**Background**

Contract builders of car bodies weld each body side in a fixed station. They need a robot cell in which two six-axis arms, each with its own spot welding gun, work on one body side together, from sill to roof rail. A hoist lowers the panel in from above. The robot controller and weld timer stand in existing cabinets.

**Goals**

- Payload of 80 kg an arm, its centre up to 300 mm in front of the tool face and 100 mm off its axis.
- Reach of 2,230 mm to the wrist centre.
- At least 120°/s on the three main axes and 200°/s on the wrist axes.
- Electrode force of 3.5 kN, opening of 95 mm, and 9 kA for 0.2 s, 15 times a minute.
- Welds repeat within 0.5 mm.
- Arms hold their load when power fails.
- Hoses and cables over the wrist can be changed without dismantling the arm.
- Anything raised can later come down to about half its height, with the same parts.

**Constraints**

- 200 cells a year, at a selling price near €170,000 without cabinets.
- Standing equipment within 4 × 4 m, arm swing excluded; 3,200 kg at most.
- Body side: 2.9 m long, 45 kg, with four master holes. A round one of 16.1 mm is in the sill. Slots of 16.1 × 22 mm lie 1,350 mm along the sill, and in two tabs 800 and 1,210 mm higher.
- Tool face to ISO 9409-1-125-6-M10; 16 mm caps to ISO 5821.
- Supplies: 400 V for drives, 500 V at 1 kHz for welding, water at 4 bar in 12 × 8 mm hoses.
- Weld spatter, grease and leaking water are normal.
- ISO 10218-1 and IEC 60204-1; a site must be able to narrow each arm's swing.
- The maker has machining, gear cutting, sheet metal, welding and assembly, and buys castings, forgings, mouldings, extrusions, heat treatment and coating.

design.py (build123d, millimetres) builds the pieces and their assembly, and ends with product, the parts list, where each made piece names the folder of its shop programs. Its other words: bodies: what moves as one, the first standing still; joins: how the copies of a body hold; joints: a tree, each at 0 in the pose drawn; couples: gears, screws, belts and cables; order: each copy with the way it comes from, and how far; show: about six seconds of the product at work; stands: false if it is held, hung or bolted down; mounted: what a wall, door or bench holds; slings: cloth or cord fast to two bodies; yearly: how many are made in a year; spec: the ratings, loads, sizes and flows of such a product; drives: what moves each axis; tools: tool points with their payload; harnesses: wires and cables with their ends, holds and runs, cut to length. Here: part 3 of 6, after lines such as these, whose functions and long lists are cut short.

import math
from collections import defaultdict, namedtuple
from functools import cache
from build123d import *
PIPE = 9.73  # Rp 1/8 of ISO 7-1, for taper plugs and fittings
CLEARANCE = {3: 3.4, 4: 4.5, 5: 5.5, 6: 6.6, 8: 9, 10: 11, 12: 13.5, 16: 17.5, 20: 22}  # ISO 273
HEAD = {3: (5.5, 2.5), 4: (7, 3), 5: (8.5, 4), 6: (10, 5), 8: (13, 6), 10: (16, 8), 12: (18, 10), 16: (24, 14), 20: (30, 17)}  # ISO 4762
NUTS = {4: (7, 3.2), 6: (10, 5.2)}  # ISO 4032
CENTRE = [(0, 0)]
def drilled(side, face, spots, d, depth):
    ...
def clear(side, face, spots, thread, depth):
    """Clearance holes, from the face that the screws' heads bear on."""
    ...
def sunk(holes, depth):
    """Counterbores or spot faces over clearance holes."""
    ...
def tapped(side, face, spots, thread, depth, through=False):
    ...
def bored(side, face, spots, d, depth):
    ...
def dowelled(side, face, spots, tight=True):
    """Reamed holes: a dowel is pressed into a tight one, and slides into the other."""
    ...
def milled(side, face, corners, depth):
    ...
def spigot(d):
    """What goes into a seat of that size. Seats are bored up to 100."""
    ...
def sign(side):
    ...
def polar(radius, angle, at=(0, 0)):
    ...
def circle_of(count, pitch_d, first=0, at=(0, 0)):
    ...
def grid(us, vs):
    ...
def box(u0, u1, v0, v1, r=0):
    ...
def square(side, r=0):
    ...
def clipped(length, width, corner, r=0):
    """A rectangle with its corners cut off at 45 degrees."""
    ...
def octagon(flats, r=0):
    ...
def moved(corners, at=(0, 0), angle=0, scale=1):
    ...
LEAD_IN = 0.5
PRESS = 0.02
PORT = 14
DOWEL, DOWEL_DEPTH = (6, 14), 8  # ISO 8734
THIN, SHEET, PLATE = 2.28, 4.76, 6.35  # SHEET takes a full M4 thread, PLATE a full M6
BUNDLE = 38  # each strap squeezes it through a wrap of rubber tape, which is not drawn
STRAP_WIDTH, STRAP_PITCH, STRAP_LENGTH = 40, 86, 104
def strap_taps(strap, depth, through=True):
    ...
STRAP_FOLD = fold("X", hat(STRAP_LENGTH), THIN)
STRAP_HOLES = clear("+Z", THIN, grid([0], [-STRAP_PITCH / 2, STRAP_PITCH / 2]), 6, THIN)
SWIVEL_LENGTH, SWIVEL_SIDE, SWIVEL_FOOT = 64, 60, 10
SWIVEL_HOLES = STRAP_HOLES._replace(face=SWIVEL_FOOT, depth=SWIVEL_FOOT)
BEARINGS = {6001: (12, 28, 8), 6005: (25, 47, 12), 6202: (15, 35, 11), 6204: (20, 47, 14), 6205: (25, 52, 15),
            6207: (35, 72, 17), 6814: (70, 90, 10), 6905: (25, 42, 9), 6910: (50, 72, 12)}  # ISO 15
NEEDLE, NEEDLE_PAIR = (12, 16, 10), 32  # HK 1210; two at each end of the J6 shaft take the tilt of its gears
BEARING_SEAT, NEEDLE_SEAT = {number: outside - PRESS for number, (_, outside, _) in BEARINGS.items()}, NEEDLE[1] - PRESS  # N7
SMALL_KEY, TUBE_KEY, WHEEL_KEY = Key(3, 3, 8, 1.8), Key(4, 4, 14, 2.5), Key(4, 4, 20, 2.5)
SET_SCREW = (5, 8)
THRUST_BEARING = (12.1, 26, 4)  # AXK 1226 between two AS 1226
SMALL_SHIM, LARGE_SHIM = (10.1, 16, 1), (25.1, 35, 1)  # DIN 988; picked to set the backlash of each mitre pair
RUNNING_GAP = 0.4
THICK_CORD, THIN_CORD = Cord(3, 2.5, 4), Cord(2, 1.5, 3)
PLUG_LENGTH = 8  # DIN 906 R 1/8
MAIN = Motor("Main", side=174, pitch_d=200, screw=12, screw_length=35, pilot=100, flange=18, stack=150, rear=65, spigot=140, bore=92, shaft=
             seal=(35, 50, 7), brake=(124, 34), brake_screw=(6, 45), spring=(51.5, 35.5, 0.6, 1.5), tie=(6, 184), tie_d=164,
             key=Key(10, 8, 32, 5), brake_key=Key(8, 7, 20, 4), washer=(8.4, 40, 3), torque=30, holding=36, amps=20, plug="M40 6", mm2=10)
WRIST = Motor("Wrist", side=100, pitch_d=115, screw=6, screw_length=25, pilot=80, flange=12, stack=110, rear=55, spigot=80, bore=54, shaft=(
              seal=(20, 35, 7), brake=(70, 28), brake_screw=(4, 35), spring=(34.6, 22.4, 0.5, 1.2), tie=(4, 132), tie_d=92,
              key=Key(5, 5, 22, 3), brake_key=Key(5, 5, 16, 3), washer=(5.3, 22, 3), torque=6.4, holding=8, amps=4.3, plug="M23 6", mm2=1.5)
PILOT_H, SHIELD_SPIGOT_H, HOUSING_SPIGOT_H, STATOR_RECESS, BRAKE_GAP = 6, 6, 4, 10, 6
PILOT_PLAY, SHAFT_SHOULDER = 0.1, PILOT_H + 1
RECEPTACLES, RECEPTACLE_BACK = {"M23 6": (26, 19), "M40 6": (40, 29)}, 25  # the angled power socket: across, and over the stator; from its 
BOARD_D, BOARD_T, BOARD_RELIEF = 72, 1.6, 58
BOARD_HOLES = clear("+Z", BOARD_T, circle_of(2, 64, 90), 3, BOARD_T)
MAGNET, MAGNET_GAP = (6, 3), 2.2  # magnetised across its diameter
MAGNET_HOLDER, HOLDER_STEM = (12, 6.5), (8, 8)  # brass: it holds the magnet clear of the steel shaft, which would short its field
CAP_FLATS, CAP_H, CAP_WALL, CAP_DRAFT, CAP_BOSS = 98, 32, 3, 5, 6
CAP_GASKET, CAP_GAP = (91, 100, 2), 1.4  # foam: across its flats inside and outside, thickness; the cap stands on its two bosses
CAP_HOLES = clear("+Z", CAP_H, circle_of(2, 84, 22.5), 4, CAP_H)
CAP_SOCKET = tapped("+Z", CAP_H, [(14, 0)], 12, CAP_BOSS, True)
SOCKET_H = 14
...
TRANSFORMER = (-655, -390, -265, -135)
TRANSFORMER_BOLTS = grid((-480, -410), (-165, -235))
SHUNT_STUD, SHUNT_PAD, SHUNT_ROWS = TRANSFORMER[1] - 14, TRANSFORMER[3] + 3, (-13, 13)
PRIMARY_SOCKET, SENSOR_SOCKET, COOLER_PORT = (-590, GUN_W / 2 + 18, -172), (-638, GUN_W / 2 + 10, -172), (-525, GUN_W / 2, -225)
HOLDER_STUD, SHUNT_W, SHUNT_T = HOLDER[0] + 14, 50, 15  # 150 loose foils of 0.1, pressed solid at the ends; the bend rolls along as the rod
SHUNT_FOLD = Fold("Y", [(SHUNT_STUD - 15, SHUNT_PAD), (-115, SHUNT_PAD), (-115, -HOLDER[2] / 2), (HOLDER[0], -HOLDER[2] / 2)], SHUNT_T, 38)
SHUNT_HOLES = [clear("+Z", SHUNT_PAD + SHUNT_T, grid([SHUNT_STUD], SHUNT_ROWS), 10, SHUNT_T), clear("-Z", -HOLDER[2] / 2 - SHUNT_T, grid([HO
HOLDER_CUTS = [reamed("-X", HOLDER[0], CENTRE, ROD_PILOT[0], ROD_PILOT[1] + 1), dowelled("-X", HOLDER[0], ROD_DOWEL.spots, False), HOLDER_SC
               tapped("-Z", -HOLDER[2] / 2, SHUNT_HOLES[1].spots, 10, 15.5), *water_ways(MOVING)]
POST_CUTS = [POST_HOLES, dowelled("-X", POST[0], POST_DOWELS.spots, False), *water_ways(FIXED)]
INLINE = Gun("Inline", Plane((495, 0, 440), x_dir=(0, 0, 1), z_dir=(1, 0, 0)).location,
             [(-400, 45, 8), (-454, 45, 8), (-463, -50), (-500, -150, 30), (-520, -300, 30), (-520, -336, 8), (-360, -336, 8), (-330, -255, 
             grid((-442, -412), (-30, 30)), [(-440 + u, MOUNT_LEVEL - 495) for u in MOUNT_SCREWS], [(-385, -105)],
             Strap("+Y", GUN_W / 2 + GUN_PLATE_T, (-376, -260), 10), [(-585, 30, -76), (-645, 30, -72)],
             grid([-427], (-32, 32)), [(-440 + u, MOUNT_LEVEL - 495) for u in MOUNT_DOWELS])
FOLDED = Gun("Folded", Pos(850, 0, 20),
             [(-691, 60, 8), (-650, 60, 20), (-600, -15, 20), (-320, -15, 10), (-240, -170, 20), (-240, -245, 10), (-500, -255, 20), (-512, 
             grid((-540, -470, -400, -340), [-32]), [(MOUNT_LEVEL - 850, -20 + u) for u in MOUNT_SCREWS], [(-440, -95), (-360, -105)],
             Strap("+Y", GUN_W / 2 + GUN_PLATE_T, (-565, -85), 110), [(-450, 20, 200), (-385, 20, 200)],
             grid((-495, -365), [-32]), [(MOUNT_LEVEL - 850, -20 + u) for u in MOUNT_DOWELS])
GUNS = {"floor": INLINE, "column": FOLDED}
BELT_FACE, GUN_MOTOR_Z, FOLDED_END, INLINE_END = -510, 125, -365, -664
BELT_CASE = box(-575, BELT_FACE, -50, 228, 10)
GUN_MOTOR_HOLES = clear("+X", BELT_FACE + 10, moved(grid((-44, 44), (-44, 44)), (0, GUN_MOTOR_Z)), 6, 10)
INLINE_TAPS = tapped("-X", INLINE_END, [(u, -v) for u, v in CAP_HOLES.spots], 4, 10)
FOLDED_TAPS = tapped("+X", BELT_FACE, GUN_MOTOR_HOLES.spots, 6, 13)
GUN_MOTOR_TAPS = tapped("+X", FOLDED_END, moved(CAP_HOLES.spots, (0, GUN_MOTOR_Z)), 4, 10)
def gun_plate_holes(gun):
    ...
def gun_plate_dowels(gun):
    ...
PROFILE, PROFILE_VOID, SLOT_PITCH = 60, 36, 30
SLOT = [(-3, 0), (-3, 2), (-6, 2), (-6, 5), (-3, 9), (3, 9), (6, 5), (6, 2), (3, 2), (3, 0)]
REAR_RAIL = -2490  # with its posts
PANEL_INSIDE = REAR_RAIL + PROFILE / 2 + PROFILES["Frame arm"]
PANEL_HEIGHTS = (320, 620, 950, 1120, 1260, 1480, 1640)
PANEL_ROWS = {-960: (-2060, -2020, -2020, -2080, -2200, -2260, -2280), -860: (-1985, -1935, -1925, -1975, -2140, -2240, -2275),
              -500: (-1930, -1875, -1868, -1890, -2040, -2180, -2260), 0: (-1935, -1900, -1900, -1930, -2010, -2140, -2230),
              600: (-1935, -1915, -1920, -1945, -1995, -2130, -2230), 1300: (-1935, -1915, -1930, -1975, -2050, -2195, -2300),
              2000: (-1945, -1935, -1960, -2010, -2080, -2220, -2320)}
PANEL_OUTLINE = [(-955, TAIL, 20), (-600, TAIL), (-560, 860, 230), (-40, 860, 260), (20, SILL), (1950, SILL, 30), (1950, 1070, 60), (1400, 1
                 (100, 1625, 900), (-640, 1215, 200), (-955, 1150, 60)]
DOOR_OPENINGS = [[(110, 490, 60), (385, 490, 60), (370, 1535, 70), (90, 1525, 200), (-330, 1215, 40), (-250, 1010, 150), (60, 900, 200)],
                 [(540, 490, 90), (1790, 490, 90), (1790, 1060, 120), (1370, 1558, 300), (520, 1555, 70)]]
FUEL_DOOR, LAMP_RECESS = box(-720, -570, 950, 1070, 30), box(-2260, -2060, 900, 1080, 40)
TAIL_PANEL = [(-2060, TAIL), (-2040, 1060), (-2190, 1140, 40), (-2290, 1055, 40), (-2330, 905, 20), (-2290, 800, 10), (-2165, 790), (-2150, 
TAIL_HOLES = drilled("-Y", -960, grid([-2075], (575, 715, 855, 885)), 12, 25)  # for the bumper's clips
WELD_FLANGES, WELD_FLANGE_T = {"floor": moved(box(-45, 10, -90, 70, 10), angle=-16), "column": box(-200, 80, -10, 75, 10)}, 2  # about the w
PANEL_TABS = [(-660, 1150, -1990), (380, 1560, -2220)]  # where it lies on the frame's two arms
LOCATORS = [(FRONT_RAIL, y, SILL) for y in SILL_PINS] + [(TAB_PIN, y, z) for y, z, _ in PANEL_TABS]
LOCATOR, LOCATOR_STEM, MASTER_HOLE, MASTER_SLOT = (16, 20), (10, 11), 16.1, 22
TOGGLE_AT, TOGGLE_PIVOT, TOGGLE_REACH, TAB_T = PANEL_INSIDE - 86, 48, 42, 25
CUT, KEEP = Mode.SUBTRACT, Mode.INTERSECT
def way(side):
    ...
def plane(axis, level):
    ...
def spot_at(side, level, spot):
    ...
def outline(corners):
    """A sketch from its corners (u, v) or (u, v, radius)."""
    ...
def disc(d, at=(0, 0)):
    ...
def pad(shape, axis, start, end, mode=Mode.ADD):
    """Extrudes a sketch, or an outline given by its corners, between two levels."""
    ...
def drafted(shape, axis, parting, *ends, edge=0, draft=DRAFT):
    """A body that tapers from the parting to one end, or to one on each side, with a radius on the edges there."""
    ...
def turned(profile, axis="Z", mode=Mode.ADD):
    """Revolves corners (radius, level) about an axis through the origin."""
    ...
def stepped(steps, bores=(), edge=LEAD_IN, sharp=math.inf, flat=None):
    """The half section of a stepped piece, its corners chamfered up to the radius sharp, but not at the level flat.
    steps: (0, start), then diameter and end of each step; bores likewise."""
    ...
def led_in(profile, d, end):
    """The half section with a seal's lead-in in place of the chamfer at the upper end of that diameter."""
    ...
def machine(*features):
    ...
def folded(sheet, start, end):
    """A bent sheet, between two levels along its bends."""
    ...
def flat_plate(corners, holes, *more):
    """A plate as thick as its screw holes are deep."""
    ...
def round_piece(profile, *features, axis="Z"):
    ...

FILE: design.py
# ================================================================ Motors
def make_front_shield(m):
    with BuildPart() as shield:
        pad(shield_outline(m), "Z", -m.flange, 0)
        pad(disc(m.pilot - PILOT_PLAY), "Z", 0, PILOT_H)
        pad(disc(spigot(m.spigot)), "Z", -m.flange - SHIELD_SPIGOT_H, -m.flange)
        machine(*shield_cuts(m))
    return shield.part


def make_brake_housing(m):
    front, _, back = motor_levels(m)
    with BuildPart() as housing:
        pad(motor_outline(m), "Z", back, front)
        pad(disc(spigot(m.spigot)), "Z", front, front + HOUSING_SPIGOT_H)
        machine(*housing_cuts(m))
    return housing.part


def motor_shaft_profile(m):
    steps = shaft_steps(m)
    return stepped(steps, [(HOLDER_STEM[0], steps[0][1] + HOLDER_STEM[1] + 1), (0, m.shaft[1])])


def magnet_holder_profile():
    """From the magnet's face."""
    end = MAGNET_HOLDER[1] + HOLDER_STEM[1]
    return stepped([(0, 0), MAGNET_HOLDER, (spigot(HOLDER_STEM[0]), end)], [(MAGNET[0] + 0.1, MAGNET[1]), (0, end)])


def make_magnet_holder():
    return round_piece(magnet_holder_profile())


def centre_tap(m):  # DIN 332 D
    return tapped("+Z", m.shaft[1], CENTRE, *((5, 12) if m is WRIST else (8, 22)))


def motor_keyseats(m):
    drive, brake = key_levels(m)
    return [keyseat(m.key, m.shaft[0], drive), keyseat(m.brake_key, shaft_steps(m)[2][0], brake)]


def make_motor_shaft(m):
    return round_piece(motor_shaft_profile(m), *motor_keyseats(m), centre_tap(m))


def make_stator(m):
    """The potted stack is the motor's body, and carries the power socket."""
    end = motor_levels(m)[0]
    mouth, (d, height) = end + RECEPTACLE_BACK, RECEPTACLES[m.plug]
    socket = m.side / 2 + height, 0
    with BuildPart() as stator:
        pad(motor_outline(m), "Z", end, -m.flange)
        pad(box(m.side / 2, socket[0], -d / 2, d / 2), "Z", mouth + 14, mouth + 40)
        pad(disc(d, socket), "Z", mouth, mouth + 40)
        machine(bored("+Z", -m.flange, CENTRE, m.spigot, STATOR_RECESS), bored("-Z", end, CENTRE, m.spigot, STATOR_RECESS), bored("-Z", end, CENTRE, m.bore, m.stack),
                clear("-Z", end, tie_holes(m).spots, m.tie[0], m.stack), bored("-Z", mouth, [socket], d - 5, 2))
    return stator.part


def make_rotor(m):
    return round_piece(box(shaft_steps(m)[3][0] / 2, m.bore / 2 - 0.8, motor_levels(m)[0] + STATOR_RECESS + 4, -m.flange - STATOR_RECESS - 4))


def make_brake(m):
    floor = motor_levels(m)[1]
    return round_piece(box(BEARINGS[m.back][1] / 2 - 2, m.brake[0] / 2, floor, floor + m.brake[1]), brake_holes(m))


def make_brake_hub(m):
    floor, bore = motor_levels(m)[1], shaft_steps(m)[2][0]
    with BuildPart() as hub:
        turned(box(bore / 2, BEARINGS[m.back][1] / 2 - 2.5, floor + 0.2, floor + m.brake[1] + BRAKE_GAP))
        pad(keyway(m.brake_key, bore), "Z", floor, 0, CUT)
    return hub.part


def make_disc_spring(m):
    """At its free height."""
    outside, bore, t, height = m.spring
    return round_piece([(bore / 2, 0), (outside / 2, height - t), (outside / 2, height), (bore / 2, t)])


def make_encoder_board():
    return round_piece(box(0, BOARD_D / 2, 0, BOARD_T), BOARD_HOLES)


def cap_pins():
    return [drafted(disc(CAP_HOLES.size + 0.7, at), "Z", 0, CAP_H, draft=0.6) for at in CAP_HOLES.spots]


@cache
def encoder_cap_moulding():
    with BuildPart() as cap:
        add(drafted(octagon(CAP_FLATS, 10), "Z", CAP_GAP, CAP_H, edge=4, draft=CAP_DRAFT))
        add(drafted(octagon(CAP_FLATS - 2 * CAP_WALL, 7), "Z", CAP_GAP, CAP_H - CAP_WALL, edge=1.5, draft=CAP_DRAFT), mode=CUT)
        for at in CAP_HOLES.spots:
            add(drafted(disc(11, at), "Z", CAP_H - 2, 0, draft=1))
        add(drafted(disc(18, CAP_SOCKET.spots[0]), "Z", CAP_H - 2, CAP_H - CAP_BOSS, draft=1))
        add(cap_pins(), mode=CUT)
        machine(drilled("+Z", CAP_H, CAP_SOCKET.spots, 9, CAP_BOSS))
    return cap.part


def make_encoder_cap():
    with BuildPart() as cap:
        add(encoder_cap_moulding())
        machine(CAP_SOCKET)
    return cap.part


CAP_GASKET_EDGES = octagon(CAP_GASKET[1], 10), octagon(CAP_GASKET[0], 6)


def make_cap_gasket():
    with BuildPart() as gasket:
        for corners, mode in zip(CAP_GASKET_EDGES, (Mode.ADD, CUT)):
            pad(corners, "Z", 0, CAP_GASKET[2], mode)
    return gasket.part


def make_encoder_socket():  # IEC 61076-2-101, M12, 8 poles
    return round_piece(stepped([(0, -CAP_BOSS), (12, 0), (18, 4), (14, SOCKET_H)], [(0, SOCKET_H - 2), (10, SOCKET_H)], 0))


# ================================================================ Gears and shafts
def keyway_top(key, bore):
    return bore / 2 - key.depth + key.height + 0.2


def keyway(key, bore):
    return box(0, keyway_top(key, bore), -key.width / 2, key.width / 2)


def gear_bore(gear):
    return min(d for d, _ in gear.bores)


def half_tooth(module, count, radius, backlash=BACKLASH):
    """Half the angle that a 20 degree involute tooth takes at a radius."""
    pitch, pressure = module * count / 2, math.radians(20)
    at = math.acos(min(1, pitch * math.cos(pressure) / radius))
    return math.degrees((math.pi / 2 - backlash) / count + math.tan(pressure) - pressure - math.tan(at) + at)


@cache
def toothed(module, count):
    pitch = module * count / 2
    root, tip = pitch - 1.25 * module, pitch + module
    flank = max(pitch * math.cos(math.radians(20)), pitch - 0.9 * module)
    radii = (flank, (flank + tip) / 2, tip)
    foot = half_tooth(module, count, flank) + math.degrees(0.17 * module / root)
    rising, falling = ([polar(r, s * half_tooth(module, count, r)) for r in radii] for s in (-1, 1))
    with BuildLine() as tooth:
        Line(polar(root, -foot), rising[0])
        ThreePointArc(*rising)
        Line(rising[2], falling[2])
        ThreePointArc(*falling[::-1])
        Polyline(falling[0], polar(root, foot), polar(root, 360 / count - foot))
    return Face(Wire([edge.rotate(Axis.Z, k * 360 / count) for k in range(count) for edge in tooth.edges()]))


def set_screw_hole(gear):
    hub = next(d for d, end in gear.steps if end > gear.screw)
    return tapped("-X", -hub / 2, [(0, gear.screw)], SET_SCREW[0], (hub - gear_bore(gear)) / 2 + 1, True)


def gear_blank(gear):
    washer_seat = gear.bores[0][1] if gear.bores[0] < gear.bores[-1] else None
    return stepped(gear.steps, gear.bores, sharp=gear.module * gear.count / 2, flat=washer_seat)


def make_gear(gear, *features):
    rim = gear.module * (gear.count - 4)
    with BuildPart() as wheel:
        pad(toothed(gear.module, gear.count) - disc(rim), "Z", *gear.teeth)
        turned([(min(r, rim / 2), z) for r, z in gear_blank(gear)])
        if gear.key:
            pad(keyway(gear.key, gear_bore(gear)), "Z", gear.steps[0][1], gear.steps[-1][1], CUT)
        if gear.screw:
            machine(set_screw_hole(gear))
        machine(*features)
    return wheel.part


def make_centre_gear():
    return make_gear(CENTRE_GEAR, *CENTRE_GEAR_CUTS)


def make_mitre_gear(g):
    """The apex of the pitch cone is the origin. The straight teeth are drawn in facets, with more backlash than they have"""
    cone, lean = g.module * g.count / math.sqrt(2), math.sqrt(0.5)
    toe = 1 - g.face / cone
    on_back_cone = lambda height, scale=1: (scale * (cone + height) * lean, scale * (cone - height) * lean)
    rim, front = on_back_cone(-2 * g.module), on_back_cone(-1.5 * g.module, toe)
    count = g.count / lean
    flank = [polar(cone + h * g.module, 180 / count - half_tooth(g.module, count, cone + h * g.module, 0.125)) for h in (-1.25, -0.5, 0.2, 1.2)]
    gap = outline(flank + [(u, -v) for u, v in flank[::-1]])
    back_cone = Plane((0, 0, cone / lean), x_dir=(1, 0, -1), z_dir=(1, 0, 1))
    with BuildPart() as space:
        loft([Plane(back_cone.origin * s, back_cone.x_dir, back_cone.z_dir) * scale(gap, s, about=(0, 0, 0), mode=Mode.PRIVATE) for s in (toe - 0.1, 1.05)], ruled=True)
    with BuildPart() as gear:
        turned([((g.bore - PRESS) / 2, front[1]), front, on_back_cone(g.module, toe), on_back_cone(g.module), rim, (g.hub / 2, rim[1]), (g.hub / 2, g.back - 1),
                (g.shoulder / 2, g.back - 1), (g.shoulder / 2, g.back), ((g.bore - PRESS) / 2, g.back)])
        with PolarLocations(0, g.count, 180 / g.count):
            add(space.part, mode=CUT)
        pad(keyway(g.key, g.bore), "Z", 0, g.back, CUT)
        if g.lip:
            pad(disc(THRUST_BEARING[1] + 4), "Z", 0, g.lip[0], CUT)
            turned(box(NEEDLE[0] / 2 + 0.5, g.shoulder / 2, *g.lip))
    return gear.part


def drive_shaft_profile(axis):
    steps, bore = SHAFTS[axis]
    start, end, depth = steps[0][1], steps[-1][1], NEEDLE_PAIR + NEEDLE[2]
    return stepped(steps, [(NEEDLE_SEAT, start + depth), (bore, end - depth), (NEEDLE_SEAT, end)] if axis == 5 else [(bore, end)], LEAD_IN if bore else 0.3)


def shaft_d(axis, level):
    return next(d for d, end in SHAFTS[axis][0] if end > level)


def drive_keyseats(axis):
    return [keyseat(key, shaft_d(axis, level), level) for key, level in SHAFT_KEYS[axis]]


def make_drive_shaft(axis):
    return round_piece(drive_shaft_profile(axis), *drive_keyseats(axis), *[J6_TAIL] * (axis == 6))


def cross_keyseats():
    return [keyseat(SMALL_KEY, SMALL_MITRE.bore, level) for level in CROSS_KEYS]


def make_cross_shaft():
    return round_piece(stepped(CROSS_SHAFT), *cross_keyseats())


def sleeve_profile(steps):
    width = BEARINGS[6001][2]
    profile = stepped(steps, [(BEARING_SEAT[6001], CROSS_BEARING + width), (22, SLEEVE_END - width), (BEARING_SEAT[6001], steps[-1][1])])
    return led_in(profile, *steps[-1]) if steps is PIVOT_SLEEVE else profile

def sleeve_cuts(steps):
    return [sunk(SLEEVE_HOLES, steps[-1][1] - SLEEVE_HOLES.face), SLEEVE_HOLES._replace(depth=SLEEVE_HOLES.face - steps[1][1]),
            *[tapped("+Z", steps[-1][1], circle_of(2, 50), PULLER_THREAD, 10)] * (steps is PIVOT_SLEEVE)]


def make_sleeve(steps):
    return round_piece(sleeve_profile(steps), *sleeve_cuts(steps))


def pivot_ring_profile():
    return stepped(PIVOT_RING, [(BEARINGS[6814][0] + 0.1, PIVOT_RING[-1][1])])


def make_pivot_ring():
    return round_piece(pivot_ring_profile())


def stop_pin_profile():
    return stepped([(0, 0), STOP_PIN], edge=1)


def make_stop_pin():
    return round_piece(stop_pin_profile())


def cable_tube_profile():
    return led_in(stepped(TUBE_STEPS, [(TUBE_BORE, TUBE_STEPS[-1][1])], 1.5), *TUBE_STEPS[-1])


def make_cable_tube():
    return round_piece(cable_tube_profile(), TUBE_HOLES)


def tube_liner_profile():
    (_, start), (collar, shoulder), (d, end), r = *LINER, LINER_BORE / 2
    return [(r + 8, start), (collar / 2, start), (collar / 2, shoulder), (d / 2, shoulder), (d / 2, end - 2), (d / 2 - LEAD_IN, end), (r + 1.5, end), (r, end - 5),
            (r, start + 12), (r + 1, start + 7), (r + 3.5, start + 2.5)]


def make_tube_liner():
    return round_piece(tube_liner_profile())


def make_j5_cover():
    return round_piece(J5_COVER, *J5_COVER_CUTS)


def make_gear_cover():
    return flat_plate(GEAR_COVER, GEAR_COVER_HOLES, GEAR_COVER_PORTS)


COVER_GASKET_HOLES = clear("-Y", YOKE_BACK - COVER_GASKET, GEAR_COVER_HOLES.spots, 5, COVER_GASKET)


def make_cover_gasket():
    return flat_plate(GEAR_COVER, COVER_GASKET_HOLES, milled("-Y", COVER_GASKET_HOLES.face, GEAR_POCKET, COVER_GASKET))


def tool_flange_profile():
    return stepped([(0, -TOOL_FLANGE_T), (TOOL_D, 0)], [(TOOL_PILOT, 0)])


def make_tool_flange():
    return round_piece(tool_flange_profile(), *TOOL_FLANGE_CUTS)


def make_stop_dog():
    with BuildPart() as dog:
        pad(box(DOG[0], DOG[1], DOG_Y - DOG[2] / 2, DOG_Y + DOG[2] / 2), "Z", TURRET_FACE - DOG[3], TURRET_FACE)
        machine(*DOG_CUTS)
    return dog.part


# ================================================================ Cycloidal reducers: case, carrier and input of each bought unit
J1_CASE_TAPS = tapped("+Z", TURRET_FACE, TURRET_HOLES.spots, 12, 24)
J1_CARRIER_TAPS = [tapped("-Z", BASE_TOP, DECK_HOLES.spots, 16, 27), tapped("-Z", TUBE_FACE, TUBE_HOLES.spots, 6, 12)]
J1_INPUT_TAPS = tapped("+Z", CENTRE_GEAR.teeth[0], CENTRE_GEAR_HOLES.spots, 8, 9, True)
J4_CASE_TAPS = tapped("+Z", RING[1], RING_BOLTS, 8, RING[1] - RING[0], True)
J6_CARRIER_TAPS = tapped("+Z", J6_LENGTH, TOOL_FLANGE_HOLES.spots, 6, 12)
TUBE_RING, J6_RING_LEVEL = (TUBE_D + 2 * THICK_CORD.depth, BASE_TOP + 10), J6_RING[0] - 5


def o_ring_groove(d, level, cord=THICK_CORD):
    return box(d / 2 - cord.depth, d / 2, level - cord.width / 2, level + cord.width / 2)


def make_j1_case():
    with BuildPart() as case:
        turned(stepped([(0, BASE_TOP + 3), (J1_CASE_D, TURRET_FACE), (spigot(J1_CARRIER_D), TURRET_FACE + 8)], [(J1_CARRIER_D + 1, 251), (151, TURRET_FACE + 8)]))
        turned(o_ring_groove(J1_CARRIER_D, TURRET_FACE + 4), mode=CUT)
        machine(J1_CASE_TAPS)
    return case.part


def make_j1_carrier():
    with BuildPart() as carrier:
        turned(stepped([(0, TUBE_FACE), (spigot(J1_SPIGOT), BASE_TOP), (J1_CARRIER_D, 250)], [(TUBE_D + 0.2, 204), (151, 250)]))
        turned(o_ring_groove(*TUBE_RING), mode=CUT)
        machine(*J1_CARRIER_TAPS, drilled("-Z", BASE_TOP, [J1_DRAIN], 8, TURRET_FACE - BASE_TOP))
    return carrier.part


def make_j1_input():
    face = CENTRE_GEAR.teeth[0]
    return round_piece(stepped([(0, 205), (150, face - 9), (180, face), (spigot(gear_bore(CENTRE_GEAR)), face + 6)], [(TUBE_D + 2, face + 6)]), J1_INPUT_TAPS)


def make_reducer_case(r):
    with BuildPart() as case:
        turned(stepped([(0, r.face - REDUCER_SPIGOT_H), (spigot(r.body), r.face), (r.outside, r.face + r.flange), (r.body, CARRIER_FACE - 10)],
                       [(r.carrier + RUNNING_GAP, CARRIER_FACE - 10)]), "Y")
        turned(o_ring_groove(r.body, r.face - 10), "Y", CUT)
        machine(case_holes(r))
    return case.part


def carrier_taps(r):
    return [tapped("+Y", CARRIER_FACE, r.small, 10, 18), tapped("+Y", CARRIER_FACE, r.large, 16, 24)]


def make_reducer_carrier(r):
    return round_piece(stepped([(0, r.face - REDUCER_SPIGOT_H + 2), (spigot(r.carrier), CARRIER_FACE)], [(INPUT_D + RUNNING_GAP, CARRIER_FACE)]),
                       *carrier_taps(r), drilled("+Y", CARRIER_FACE, [r.grease], 12, CARRIER_FACE), axis="Y")


def make_reducer_input():
    """It sits on the motor's shaft, and is drawn from the motor's flange."""
    with BuildPart() as gear:
        turned(stepped([(0, SHAFT_SHOULDER), (INPUT_D, 75), (34, INPUT_LENGTH)], [MAIN.shaft, (0, INPUT_LENGTH)]))
        machine(sunk(DRAW_BOLT, 9), DRAW_BOLT)
        pad(keyway(MAIN.key, MAIN.shaft[0]), "Z", 0, MAIN.shaft[1], CUT)
    return gear.part


def make_wrist_case(holes, dowel, first_rib):
    """Six ribs carry the outer end of the input."""
    with BuildPart() as case:
        for angle in range(0, 360, 60):
            pad(moved(box(26, 63, -1, 1), angle=first_rib + angle), "Z", RING[1], RING[1] + 6)
        turned(box((RING_JOURNAL + RUNNING_GAP) / 2, 30, RING[1], RING[1] + 6))
        turned(stepped([(0, 6), (spigot(RING_BODY), RING[0]), (RING_D, RING[1]), (spigot(RING_BODY), RING[1] + 6.5)], [(RING_CARRIER + 1, RING[1] + 6.5)]))
        turned(o_ring_groove(RING_BODY, RING[1] + 3), mode=CUT)
        machine(holes, dowel)
    return case.part


def make_j4_case():
    return make_wrist_case(J4_CASE_TAPS, dowelled("+Z", RING[1], RING_DOWEL, False), 7.5)


def make_j5_case():
    return make_wrist_case(clear("+Z", RING[1], RING_BOLTS, 8, RING[1] - RING[0]), dowelled("-Z", RING[0], RING_DOWEL, False), 25.5)


def make_wrist_carrier():
    return round_piece(stepped([(0, -4), (spigot(RING_SPIGOT), 0), (RING_CARRIER, 58)], [(RING_JOURNAL + 1, 4), (INPUT_D + 1, 50), (RING_JOURNAL + 1, 58)]),
                       sunk(RING_CARRIER_HOLES, 12), RING_CARRIER_HOLES, dowelled("-Z", 0, CARRIER_DOWEL, False))


def make_j4_input():
    with BuildPart() as sleeve:
        turned(stepped([(0, 0), *RING_INPUT], [(shaft_d(4, J4_BASE), 56)]))
        pad(keyway(TUBE_KEY, shaft_d(4, J4_BASE)), "Z", 0, RING_INPUT[-1][1], CUT)
    return sleeve.part


def make_j5_input():
    """Drawn from the wrist centre."""
    steps = [(0, LARGE_MITRE.lip[1] + 0.5), (LARGE_MITRE.bore, LARGE_MITRE.back + LARGE_SHIM[2]), *((d, BARREL_FACE + end) for d, end in RING_INPUT)]
    return round_piece(stepped(steps), keyseat(TUBE_KEY, LARGE_MITRE.bore, MITRE_KEY[LARGE_MITRE]))


def make_j6_case():
    with BuildPart() as case:
        turned(stepped([(0, 0), (spigot(J6_BODY), J6_RING[0]), (J6_D, J6_RING[1])], [(31, 4), (J6_CARRIER + 1, J6_OUTPUT_LEVEL - 1), (J6_OUTPUT + 1, J6_RING[1])]))
        turned(o_ring_groove(J6_BODY, J6_RING_LEVEL, THIN_CORD), mode=CUT)
        machine(sunk(J6_HOLES, 6), J6_HOLES, dowelled("-Z", J6_RING[0], J6_CASE_DOWEL.spots, False))
    return case.part


def make_j6_carrier():
    return round_piece(stepped([(0, 5), (J6_CARRIER, J6_OUTPUT_LEVEL), (J6_OUTPUT, J6_LENGTH), (spigot(TOOL_PILOT), J6_LENGTH + 4)], [(31, 36), (0, J6_LENGTH + 4)]),
                       J6_CARRIER_TAPS, J6_CARRIER_DOWEL)


def make_j6_input():
    """Drawn from the apex of its mitre gear."""
    return round_piece(stepped([(0, 13), (SMALL_MITRE.bore, SMALL_MITRE.back), (30, 62)]), keyseat(SMALL_KEY, SMALL_MITRE.bore, MITRE_KEY[SMALL_MITRE]))


# ================================================================ Sheet metal
def make_strap():
    with BuildPart() as strap:
        folded(STRAP_FOLD, -STRAP_WIDTH / 2, STRAP_WIDTH / 2)
        machine(STRAP_HOLES)
    return strap.part


def make_arm_cover():
    with BuildPart() as cover:
        folded(ARM_COVER_FOLD, *ARM_COVER)
        machine(ARM_COVER_HOLES)
    return cover.part


def make_connector_panel():
    return flat_plate(PANEL, *PANEL_CUTS)


def make_cable_bracket():
    with BuildPart() as bracket:
        folded(BRACKET_FOLD, -105, 90)
        pad(box(-58, 100, -70, 21, 0), "Z", SHELF - 10, SHELF + 1, CUT)
        machine(HOOD_HOLES, strap_taps(SHELF_STRAP, PLATE))
    return bracket.part


def make_hood():
    with BuildPart() as hood:
        folded(HOOD_FOLD, -66, 78)
        pad(box(-80, 26, 592, 640, 6), "Y", 40, 70, CUT)
        machine(HOOD_HOLES, strap_taps(HOOD_STRAP, PLATE), drilled("+Y", HOOD_HOLES.face, grid((-12, 20), (522, 540)), 6.6, PLATE))
        for x in (-44, 52):
            pad(box(x - 5, x + 5, 552, 576, 5), "Y", 40, 70, CUT)
    return hood.part


def make_port_cover():
    return flat_plate(disc(86, CABLE_PORT), PORT_COVER_HOLES, drilled("+Y", PORT_COVER_HOLES.face, [CABLE_PORT], PORT_PLUG + 0.5, THIN))


def make_port_plug():
    return round_piece(stepped([(0, -10), (PORT_PLUG, 0), (46, 4)], edge=1), milled("+Z", 4, box(-16, 16, -1.5, 1.5), 2))


def make_side_cover():
    face = SIDE_COVER_HOLES.face
    return flat_plate(SIDE_COVER, SIDE_COVER_HOLES, milled("+Y", face, BATTERY_WINDOW, THIN), clear("+Y", face, moved(BATTERY_SCREWS, BATTERY_AT), 5, THIN))


def make_splash_guard():
    with BuildPart() as guard:
        folded(SPLASH_FOLD, -46, 46)
        machine(SPLASH_HOLES, SPLASH_PORTS)
    return guard.part


def make_apron():
    return flat_plate(APRON, APRON_HOLES, strap_taps(APRON_STRAP, PLATE), drilled("+Y", APRON_HOLES.face, grid([124], (342, 362)), 6.6, PLATE))


def make_loop_plate():
    return flat_plate(LOOP_PLATE, LOOP_PLATE_HOLES, strap_taps(LOOP_STRAP, PLATE))


def make_arch_plate():
    return flat_plate(ARCH_PLATE, ARCH_PLATE_HOLES, strap_taps(ARCH_STRAP, PLATE))


def make_arm_fender():
    return flat_plate(ARM_FENDER, ARM_FENDER_HOLES)


def make_tail_plate():
    return flat_plate(TAIL_PLATE, TAIL_PLATE_HOLES, strap_taps(TAIL_STRAP, PLATE))


def make_cuff_plate():
    return flat_plate(CUFF_PLATE, CUFF_PLATE_HOLES, strap_taps(CUFF_STRAP, PLATE))


def make_loop_angle():
    with BuildPart() as angle:
        folded(LOOP_FOLD, 316, 474)
        pad([(330, 316, 8), (385, 316, 8), (430, 350, 8), (430, 386), (460, 386), (460, 474), (412, 474, 8), (412, 356), (330, 356, 8)], "Y", -150, 0, KEEP)
        machine(LOOP_PLATE_HOLES, strap_taps(SIDE_LOOP_STRAP, PLATE))
    return angle.part


def make_clamp_stand():
    with BuildPart() as stand:
        folded(STAND_FOLD, 130, 270)
        pad([(96, 208, 6), (168, 132, 6), (192, 156, 6), (192, 200), (260, 200), (260, 270), (192, 270), (128, 240, 6)], "Y", 90, 200, KEEP)
        machine(STAND_HOLES, strap_taps(ELBOW_STRAP, PLATE))
    return stand.part


CARRIER_TAPS = tapped("+Z", CARRIER_TOP, JUNCTION_HOLES.spots, 4, SHEET, True)


def make_motor_guard():
    with BuildPart() as guard:
        folded(CARRIER_FOLD, CARRIER_REAR, 190)
        pad(box(150, 200, 90, 120), "Z", 280, 380, CUT)
        machine(CARRIER_HOLES, CARRIER_TAPS)
    return guard.part


def post_profile(length, screw=8):
    return stepped([(0, 0), (SPACER_D, length)], [(CLEARANCE[screw], length)], 0)


def make_post(length, screw=8):
    return round_piece(post_profile(length, screw))


def make_junction_plate():
    with BuildPart() as plate:
        folded(JUNCTION_FOLD, -138, 76)
        machine(*JUNCTION_CUTS)
    return plate.part


def guard_holes(side):
    return clear(side, sign(side) * (GUARD_R + THIN), GUARD_SPOTS, 6, THIN)


def make_forearm_guard():
    with BuildPart() as guard:
        folded(GUARD_FOLD, *GUARD)
        machine(guard_holes("+Y"), guard_holes("-Y"))
    return guard.part


def make_edge_trim():
    with BuildPart() as trim:
        pad(EDGE_TRIM, "X", *GUARD)
        pad(box(-THIN / 2, THIN / 2, 0, 10), "X", *GUARD, CUT)
    return trim.part


def make_hose_rail():
    with BuildPart() as rail:
        folded(HOSE_RAIL_FOLD, -54, 54)
        pad([(-70, -24), (-70, 24), (-190, 24), (-210, 54), (-310, 54, 6), (-310, -54, 6), (-210, -54), (-190, -24)], "Y", -110, -40, KEEP)
        machine(HOSE_RAIL_HOLES, strap_taps(RAIL_STRAP, PLATE))
    return rail.part


def make_hose_plate():
    return flat_plate(HOSE_PLATE, HOSE_PLATE_HOLES, strap_taps(HOSE_STRAP, PLATE), GUIDE_TAPS)


def make_hose_guide():
    with BuildPart() as guide:
        folded(GUIDE_FOLD, -GUIDE_REACH, GUIDE_REACH)
        machine(GUIDE_HOLES)
    return guide.part


def make_swivel_holder():
    """Its hinged halves and the ring that turns in them are drawn as one"""
    end, side, bore = SWIVEL_LENGTH / 2, SWIVEL_SIDE / 2, BUNDLE / 2
    with BuildPart() as passage:
        turned([(0, -end), (bore + 7, -end), (bore, 16 - end, 30), (bore, end - 16, 30), (bore + 7, end), (0, end)], "X")
    with BuildPart() as holder:
        pad([(-side, 0), (side, 0), (side, SWIVEL_SIDE, 12), (-side, SWIVEL_SIDE, 12)], "X", -end, end)
        pad(box(-STRAP_WIDTH / 2, STRAP_WIDTH / 2, -STRAP_LENGTH / 2, STRAP_LENGTH / 2, 8), "Z", 0, SWIVEL_FOOT)
        pad(box(-side - 4, side + 4, side - 8, side + 14, 3), "X", -14, 14)  # hinge and latch
        add(Pos(0, 0, side) * passage.part, mode=CUT)
        machine(SWIVEL_HOLES)
    return holder.part


def make_hose_arm():
    with BuildPart() as arm:
        folded(HOSE_ARM_FOLD, -54, 54)
        pad([(-26, 60), (26, 60), (26, 120), (54, 170), (54, 262, 8), (-54, 262, 8), (-54, 170), (-26, 120)], "Z", -20, 50, KEEP)
        machine(HOSE_ARM_HOLES, strap_taps(HOSE_ARM_STRAP, PLATE))
    return arm.part


# ================================================================ Connectors, water and battery
def make_water_manifold():
    with BuildPart() as block:
        pad(box(-MANIFOLD[0] / 2, MANIFOLD[0] / 2, -MANIFOLD[1] / 2, MANIFOLD[1] / 2), "Z", 0, MANIFOLD[2])
        machine(*MANIFOLD_CUTS)
    return block.part


def make_hose_fitting():
    return round_piece(stepped([(0, -10), (PORT, 0), (20, FITTING_H)], [(8, FITTING_H - 2), (5, FITTING_H)]))


def make_water_valve():
    with BuildPart() as valve:
        pad(circle_of(6, 22 / math.cos(math.pi / 6)), "Z", 30, 75)
        turned(stepped([(0, -12), (PORT, 0), (20, 105), (14, 135)]))
        pad(disc(9, (0, 60)), "Y", 10, 17)
        pad(box(-6, 6, 17, 20), "Z", 52, 105)
        machine(drilled("+Z", 135, CENTRE, 9, 147))
    return valve.part


HOOD_FLANGE_HOLES = clear("+Z", 5, HOOD_SCREWS, 4, 5)
SUPPLY_EXIT = (0, -55, 148)
COUPLER_HOLES = clear("+Z", 5, COUPLER_SCREWS, 4, 5)
INSERT_DEPTH, WELD_PLUG, WELD_COUPLER, POWER_COUPLER, SIGNAL_COUPLER = 16, 120, (-30, 30), (-22, 22), (-18, 16)
INLET_BACK = -15  # the base has receptacles with solder cups behind the panel; the couplers on the elbow take a plug on each side


def make_base_connector():
    with BuildPart() as connector:
        pad(box(-22, 22, -70, 70, 4), "Z", 0, 5)
        pad(box(-17, 17, -55, 55, 3), "Z", -INSERT_DEPTH, 0)
        add(drafted(box(-21.5, 21.5, -60, 60, 8), "Z", 5, 95, edge=5, draft=1))
        pad(disc(34), "Z", 95, 120)
        machine(HOOD_FLANGE_HOLES)
    return connector.part


def make_weld_coupler(d=WELD_THREAD[0], back=WELD_COUPLER[0]):
    with BuildPart() as coupler:
        pad(square(WELD_FLANGE, 5), "Z", 0, 5)
        pad(disc(d), "Z", back, 0)
        pad(disc(WELD_THREAD[0]), "Z", 5, WELD_COUPLER[1])
        machine(COUPLER_HOLES)
    return coupler.part


def make_supply_plug():
    """An angled plug; its cable leaves toward -y."""
    with BuildPart() as plug:
        turned(stepped([(0, WELD_COUPLER[1] - 14), (WELD_NUT, 60), (52, 125), (56, 172)], [(WELD_THREAD[0], WELD_COUPLER[1]), (0, 172)], 1))
        pad(disc(40, (0, SUPPLY_EXIT[2])), "Y", SUPPLY_EXIT[1], 0)
    return plug.part


def make_weld_plug():
    return round_piece(stepped([(0, WELD_COUPLER[1] - 14), (WELD_NUT, 60), (52, 105), (40, WELD_PLUG)], [(WELD_THREAD[0], WELD_COUPLER[1]), (0, WELD_PLUG)], 1))


def make_coupler(d, ends):
    return round_piece(stepped([(0, ends[0]), (d, 0), (d + 6, 4), (d - 2, ends[1])]))


def make_coupler_nut(d):
    with BuildPart() as nut:
        pad(circle_of(6, d + 10), "Z", -SHEET - 4, -SHEET)
        machine(drilled("+Z", 0, CENTRE, d, 10))
    return nut.part


def make_outlet(d, length):
    return round_piece(stepped([(0, -OUTLET_TAIL), (PORT, 0), (d + 4, 10), (d, length - 25), (d - 6, length)], edge=1))


BATTERY_HOLES = clear("+Z", 8, BATTERY_SCREWS, 5, 8)
CELL_SPOTS = grid((-17.6, 17.6), (-17.6, 17.6))


def make_battery_case():
    (w, h, depth), (lid_w, lid_h) = BATTERY_CASE, BATTERY_LID
    with BuildPart() as case:
        pad(box(-w / 2, w / 2, -h / 2, h / 2, 12), "Z", 3 - depth, 0)
        pad(box(-lid_w / 2, lid_w / 2, -lid_h / 2, lid_h / 2, 6), "Z", 0, 3)
        machine(bored("+Z", 3, CELL_SPOTS, D_CELL[0] + 0.4, D_CELL[1]), BATTERY_HOLES)
    return case.part


def make_battery_lid():
    with BuildPart() as lid:
        add(drafted(box(-BATTERY_LID[0] / 2, BATTERY_LID[0] / 2, -BATTERY_LID[1] / 2, BATTERY_LID[1] / 2, 6), "Z", 3, BATTERY_HOLES.face, edge=2))
        machine(BATTERY_HOLES)
    return lid.part


def make_cell():
    return round_piece(stepped([(0, 0), (D_CELL[0], D_CELL[1] - 1.5), (9, D_CELL[1])], edge=0))


# ================================================================ Guns
def insulator_profile():
    return stepped(INSULATOR, [(63, INSULATOR[-1][1])])


def make_insulator():
    return round_piece(insulator_profile(), *INSULATOR_CUTS)


def gun_spacer_profile():
    return stepped([(0, INSULATOR_T), (DRUM_D, DRUM_END)], [(DRUM_BORE, DRUM_END)], 1)


def make_gun_spacer():
    return round_piece(gun_spacer_profile(), *DRUM_CUTS)


def make_insulating_bush():
    top = BUSH_SEAT + BUSH_COLLAR[1]
    return round_piece(stepped([(0, INSULATOR_T + 1), (BUSH[1], BUSH_SEAT), (BUSH_COLLAR[0], top)], [(BUSH[0], top)], 0))


def make_gun_mount():
    with BuildPart() as mount:
        pad(MOUNT, "Z", DRUM_END, DRUM_END + MOUNT_H)
        pad(disc(DRUM_BORE - PILOT_PLAY), "Z", DRUM_END - GUN_SPIGOT_H, DRUM_END)
        machine(*MOUNT_STEPS, *MOUNT_CUTS)
    return mount.part


def make_gun_plate(gun):
    return flat_plate(gun.plate, *gun_plate_holes(gun), gun_plate_dowels(gun), drilled("+Y", gun.strap.face, gun.windows, 44, GUN_PLATE_T), strap_taps(gun.strap, GUN_PLATE_T))


def make_gun_arm():
    with BuildPart() as arm:
        pad(GUN_ARM, "Y", -GUN_ARM_T / 2, GUN_ARM_T / 2)
        machine(*GUN_ARM_CUTS)
    return arm.part


def make_arm_packer():
    return flat_plate(PACKER, PACKER_HOLES, PACKER_DOWELS)


def make_current_link():
    return flat_plate(LINK, LINK_HOLES)


def make_clamp_bar():
    return flat_plate(CLAMP_BAR, CLAMP_BAR_HOLES)

def make_shunt():
    with BuildPart() as shunt:
        folded(SHUNT_FOLD, -SHUNT_W / 2, SHUNT_W / 2)
        machine(*SHUNT_HOLES)
    return shunt.part


def make_shunt_bed():
    with BuildPart() as bed:
        pad(SHUNT_BED, "Z", GUN_ARM_TOP, SHUNT_BED_TOP)
        machine(*SHUNT_BED_CUTS)
    return bed.part


def make_moving_holder():
    with BuildPart() as holder:
        pad(square(HOLDER[2]), "X", HOLDER[0], HOLDER[1])
        machine(*HOLDER_CUTS)
    return holder.part


def make_fixed_holder():
    with BuildPart() as holder:
        pad(box(POST[0], POST[0] + POST[1], -POST_W / 2, POST_W / 2), "Z", POST[2], POST[3])
        machine(*POST_CUTS)
    return holder.part


def shank_profile(e):
    tail = [(SHANK_SOCKET[0] / 2 + PRESS + TAPER / 2 * z, z) for z in (-SHANK_TAIL, TAPER_GAP)]
    nose = [(ELECTRODE_CAP[2] / 2 + PRESS - TAPER / 2 * z, e.length + z) for z in (-TAPER_GAP, CAP_SEAT)]
    return [*tail, (SHANK_D / 2, TAPER_GAP), (SHANK_D / 2, e.length - TAPER_GAP), *nose, (WATER_WAY / 2, e.length + CAP_SEAT), (WATER_WAY / 2, -SHANK_TAIL)]


def make_shank(e):
    return round_piece(shank_profile(e))


def make_cooling_tube(e):
    d, wall = COOLING_TUBE
    return round_piece(box(d / 2 - wall, d / 2, -SOCKET_DEPTH - TUBE_SEAT, e.length + ELECTRODE_CAP[3] - TUBE_GAP))


def make_electrode_cap():
    d, length, socket, depth = ELECTRODE_CAP
    return round_piece([(socket / 2, 0), (d / 2, 0), (d / 2, length, 5), (0, length), (0, depth), ((socket - TAPER * depth) / 2, depth)])


def make_gun_fitting():
    return round_piece(stepped([(0, -PLUG_LENGTH), (PIPE, 0), (19, FITTING_H)], [(6, FITTING_H - 2), (5, FITTING_H)]))


def side_taps(spots):
    return [tapped(side, sign(side) * GUN_W / 2, spots, 8, 15) for side in ("+Y", "-Y")]


def side_dowels(gun):
    return [dowel_seats(side, sign(side) * GUN_W / 2, gun.actuator_dowels) for side in ("+Y", "-Y")]


TRANSFORMER_TAPS = [*side_taps(TRANSFORMER_BOLTS), tapped("-Z", LINK_FACE, LINK_HOLES.spots[:2], 10, 20), tapped("+Z", SHUNT_PAD, SHUNT_HOLES[0].spots, 10, 15)]


def make_transformer():
    x0, x1, z0, z1 = TRANSFORMER
    with BuildPart() as transformer:
        pad(box(-GUN_W / 2, GUN_W / 2, z0, z1, 8), "X", x0, x1)
        pad(box(x1, -358, LINK_FACE, LINK_FACE + 30), "Y", -LINK_W / 2, LINK_W / 2)
        pad(box(x1 - 30, x1, z1, SHUNT_PAD), "Y", -27, 27)
        for s in (1, -1):
            pad(box(x0 + 12, x0 + 95, z0 + 18, z0 + 55, 5), "Y", s * GUN_W / 2, s * (GUN_W / 2 + 6))
        pad(box(x0 + 6, x0 + 96, -40, 40, 5), "Z", z1, z1 + 14)  # the terminal cover and its screws
        for at in grid((x0 + 14, x0 + 88), (-32, 32)):
            pad(disc(7, at), "Z", z1 + 14, z1 + 17)
        pad(disc(WELD_THREAD[0], PRIMARY_SOCKET[::2]), "Y", 0, PRIMARY_SOCKET[1])
        pad(disc(14, SENSOR_SOCKET[::2]), "Y", 0, SENSOR_SOCKET[1])
        machine(*TRANSFORMER_TAPS)
    return transformer.part


def socket_block(at, low, high):
    """An angled socket that opens toward +y."""
    pad(box(at[0] - 13, at[0] + 13, low, high), "Y", at[1] - 40, at[1] - 12)
    pad(disc(25, (at[0], at[2])), "Y", at[1] - 40, at[1])


def make_inline_actuator():
    with BuildPart() as case:
        pad(square(GUN_W, 8), "X", -456, -398)
        pad(clipped(92, 92, 14), "X", -562, -456)
        pad(clipped(104, 104, 12), "X", INLINE_END, -562)
        pad(square(66, 10), "X", -398, ACTUATOR_FRONT)
        for at in INLINE.sockets:
            socket_block(at, at[2], -45)
        machine(bored("+X", ACTUATOR_FRONT, CENTRE, ROD_D + 0.2, 230), INLINE_TAPS, *side_taps(INLINE.actuator_bolts), *side_dowels(INLINE))
    return case.part


def make_folded_actuator():
    with BuildPart() as case:
        pad(square(GUN_W, 6), "X", BELT_FACE, ACTUATOR_FRONT)
        pad(BELT_CASE, "Y", -GUN_W / 2, GUN_W / 2)
        for s in (1, -1):
            pad(box(-500, ACTUATOR_FRONT - 10, -8, 26, 4), "Y", s * GUN_W / 2, s * (GUN_W / 2 - 5), CUT)
        for at in grid((-390, -365), (-34, 34)):  # the screws of the rod's guide
            pad(disc(10, at), "Z", GUN_W / 2, GUN_W / 2 + 5)
        machine(bored("+X", ACTUATOR_FRONT, CENTRE, ROD_D + 0.2, 230), FOLDED_TAPS, *side_taps(FOLDED.actuator_bolts), *side_dowels(FOLDED))
    return case.part


def make_folded_motor():
    with BuildPart() as motor:
        pad(moved(square(104, 8), (0, GUN_MOTOR_Z)), "X", BELT_FACE, GUN_MOTOR_HOLES.face)
        pad(moved(octagon(112), (0, GUN_MOTOR_Z)), "X", GUN_MOTOR_HOLES.face, FOLDED_END)
        machine(GUN_MOTOR_HOLES, GUN_MOTOR_TAPS)
        for at in FOLDED.sockets:
            socket_block(at, GUN_MOTOR_Z + 40, at[2])
    return motor.part


def make_actuator_cap():
    with BuildPart() as cap:
        add(drafted(octagon(CAP_FLATS, 10), "Z", 0, CAP_H, edge=4, draft=CAP_DRAFT))
        machine(CAP_HOLES)
    return cap.part


def make_actuator_rod():
    return round_piece(stepped([(0, ROD_END - 220), (ROD_D, ROD_END), (spigot(ROD_PILOT[0]), ROD_END + ROD_PILOT[1])]), ROD_DOWEL, ROD_TAP, axis="X")


# ================================================================ Panel frame and body side
def profile_section():
    half = PROFILE / 2
    side = [(2 - half, -half), *((s * SLOT_PITCH / 2 + u, v - half) for s in (-1, 1) for u, v in SLOT), (half - 2, -half)]
    return [p for quarter in (0, 90, 180, 270) for p in moved(side, angle=quarter)], [c[:2] for c in clipped(PROFILE_VOID, PROFILE_VOID, 4)]


def make_profile(length, *holes):
    outside, void = profile_section()
    with BuildPart() as bar:
        pad(outside, "Z", 0, length)
        pad(void, "Z", 0, length, CUT)
        machine(*holes)
    return bar.part


def make_profile_cap():
    with BuildPart() as cap:
        pad(square(PROFILE, 3), "Z", 0, 4)
        pad(clipped(PROFILE_VOID + 0.1, PROFILE_VOID + 0.1, 6), "Z", -8, 0)
        pad(square(PROFILE_VOID - 6, 6), "Z", -8, 0, CUT)
    return cap.part


def t_bolts(spots, t):
    for at in spots:
        pad(circle_of(6, 13, at=at), "Z", t, t + 6)
        pad(disc(6, at), "Z", -6, 0)


def make_frame_angle():
    """In the corner between the faces y = 0 and z = 0."""
    with BuildPart() as angle:
        pad([(0, 0), (58, 0), (58, 8), (33, 33)], "X", -29, 29)
        pad(box(0, 60, 8, 60), "X", -24, 24, CUT)
        t_bolts(grid((-15, 15), [45]), 8)
        mirror(about=Plane((0, 0, 0), z_dir=(0, 1, -1)))
    return angle.part


def make_frame_foot():
    with BuildPart() as foot:
        pad([(-30, 0), (30, 0), (30, 40, 10), (-12, 115, 8), (-30, 115)], "X", -30, 30)
        pad(box(-22, 40, 8, 120), "X", -23, 23, CUT)
        t_bolts(grid([0], (-15, 15)), 8)
        machine(drilled("+Y", -22, [(0, 85)], 14, 8))
    return foot.part


def make_locating_pin():
    (d, height), (stem, depth) = LOCATOR, LOCATOR_STEM
    return round_piece([(0, -depth), (stem / 2 - LEAD_IN, -depth), (stem / 2, LEAD_IN - depth), (stem / 2, 0), (d / 2, 0), (d / 2, height / 2), (d / 4, height), (0, height)])


def make_toggle_base():
    """On a profile's face, with the work toward +x. Its links are not drawn"""
    with BuildPart() as base:
        pad(box(-20, 20, -26, 26, 4), "Z", 0, 4)
        pad([(-18, 4), (18, 4), (9, TOGGLE_PIVOT + 9, 6), (-9, TOGGLE_PIVOT + 9, 6)], "Y", -8, 8)
        pad(box(-20, 20, 4, 2 * TOGGLE_PIVOT), "Y", -5.1, 5.1, CUT)
        pad(disc(6, (0, TOGGLE_PIVOT)), "Y", -10, 10)
        t_bolts(grid((-11, 11), (-SLOT_PITCH / 2, SLOT_PITCH / 2)), 4)
    return base.part


def make_toggle_arm():
    with BuildPart() as arm:
        pad(box(-8, TOGGLE_REACH + 8, TOGGLE_PIVOT - 7, TOGGLE_PIVOT + 7, 5), "Y", -5, 5)
        pad(box(10, 20, TOGGLE_PIVOT, TOGGLE_PIVOT + 60, 4), "Y", -5, 5)
        pad(disc(8, (TOGGLE_REACH, 0)), "Z", TAB_T, TOGGLE_PIVOT + 16)
        pad(disc(16, (TOGGLE_REACH, 0)), "Z", TAB_T, TAB_T + 8)
        machine(drilled("+Y", 5, [(0, TOGGLE_PIVOT)], 6.1, 10))
    return arm.part


def make_body_side():
    """Outer and inner pressing as one boxed body"""
    with BuildPart() as side:
        for y, xs in PANEL_ROWS.items():
            outer = list(zip(xs, PANEL_HEIGHTS))
            with BuildSketch(plane("Y", y)):
                with BuildLine():
                    Spline(*outer)
                    Spline(*((x - 85, z) for x, z in outer))
                    for x, z in (outer[0], outer[-1]):
                        Line((x, z), (x - 85, z))
                make_face()
        loft()
        pad(PANEL_OUTLINE, "X", REAR_RAIL, -1800, KEEP)
        for opening in DOOR_OPENINGS:
            pad(opening, "X", REAR_RAIL, -1800, CUT)
        pad(TAIL_PANEL, "Y", -950, -900)
        for y, z, reach in PANEL_TABS:
            pad(box(y - 30, y + 30, z, z + TAB_T), "X", PANEL_INSIDE - 60, reach)
        for arm, corners in WELD_FLANGES.items():
            extrude(link_frames(arm)[6] * GUNS[arm].place * plane("X", -TIP_LIFT).location * outline(corners), -WELD_FLANGE_T)
        for k, (x, y, z) in enumerate(LOCATORS):
            length = MASTER_SLOT if k else MASTER_HOLE
            pad(box(x - MASTER_HOLE / 2, x + MASTER_HOLE / 2, y - length / 2, y + length / 2, MASTER_HOLE / 2), "Z", z, z + TAB_T - 2, CUT)
        pad(FUEL_DOOR, "X", -1925, -1800, CUT)
        pad(LAMP_RECESS, "Y", -970, -925, CUT)
        pad(disc(50, (-2110, 985)), "Y", -930, -895, CUT)  # the lamp's holder passes here
        machine(TAIL_HOLES)
    return side.part


# ================================================================ Standard parts
def make_screw(thread, length):  # ISO 4762
    head, key = HEAD[thread]
    with BuildPart() as screw:
        turned([(0, -length), (thread / 2, -length), (thread / 2, 0), (head / 2, 0), (head / 2, 0.9 * thread), (head / 2 - 0.1 * thread, thread), (0, thread)])
        pad(circle_of(6, key / math.cos(math.pi / 6)), "Z", 0.45 * thread, thread, CUT)
    return screw.part


def make_set_screw(thread, length):  # ISO 4026
    with BuildPart() as screw:
        turned([(0, -length), (thread / 2 - 0.6, -length), (thread / 2, 0.6 - length), (thread / 2, 0), (0, 0)])
        pad(circle_of(6, thread / 2 / math.cos(math.pi / 6)), "Z", -0.45 * thread, 0, CUT)
    return screw.part


def make_rod(thread, length):
    return round_piece(box(0, thread / 2, -length, 0))


def make_nut(thread):
    flats, height = NUTS[thread]
    return flat_plate(circle_of(6, flats / math.cos(math.pi / 6)), drilled("+Z", height, CENTRE, thread, height))


def make_key(key):
    """On the floor of its seat at x = 0."""
    with BuildPart() as bar:
        pad(keyseat(key, 0, 0).size, "X", 0, key.height)
    return bar.part


def make_ring(bore, outside, width):
    return round_piece(box(bore / 2, outside / 2, 0, width))


def make_dowel_pin():
    return round_piece([(0, 0), (DOWEL[0] / 2, 0, 0.8), (DOWEL[0] / 2, DOWEL[1], 0.8), (0, DOWEL[1])])


def make_pull_dowel(length):
    """From its tapped end down."""
    return round_piece([(0, -length), (GUN_DOWEL / 2, -length, 1), (GUN_DOWEL / 2, 0), (0, 0)], drilled("+Z", 0, CENTRE, 5, 8))


def make_bearing_ring(number, inner):
    bore, outside, width = BEARINGS[number]
    race = bore + 0.32 * (outside - bore)
    return make_ring(bore, race, width) if inner else make_ring(race + 0.6, outside, width)


def make_lip_seal(bore, outside, width):  # DIN 3760
    return round_piece([(bore / 2, 0), (outside / 2, 0), (outside / 2, width), (outside / 2 - 2, width), (outside / 2 - 2, 2), (bore / 2 + 2, 2), (bore / 2 + 2, width - 2), (bore / 2, width - 2)])


def make_o_ring(d, cord=THICK_CORD, in_bore=False):
    """On the floor of its groove, at a joint of that diameter."""
    with BuildPart() as ring:
        Torus(d / 2 + (cord.depth - cord.d / 2) * (1 if in_bore else -1), cord.d / 2)
    return ring.part


# ================================================================ Assembly
# Screws are of class 12.9 and take thread locker, pressed gears retaining compound, and plugs and fittings thread sealant. The faces of the reducers' carriers, of the stators and of the bearing sleeves take liquid gasket.
# Each gear room is filled to three quarters through one plug, and run warm before the other goes in. None of these is drawn
PLACES, BODIES = defaultdict(list), defaultdict(list, ground=[])
JOINS, JOINTS, COUPLES, DRIVES, TOOLS, HARNESSES, MOUNTED, FLOWS, SLINGS, SCREWS = [], [], [], [], [], [], [], [], [], set()
HERE = Location()


def on(side, level=0, spot=(0, 0), turn=0):
    """A place on a face, its z toward that side; turn is the angle of its x in the face."""
    return Plane(spot_at(side, level, spot), x_dir=spot_at(side, 0, polar(1, turn)), z_dir=way(side)).location


def point(frame, at=(0, 0, 0)):
    return [round(v, 3) for v in (frame * Pos(*at)).position]


def heading(frame, along):
    along = way(along) if isinstance(along, str) else Vector(along)
    return [round(v, 6) for v in ((frame * Pos(along)).position - frame.position).normalized()]
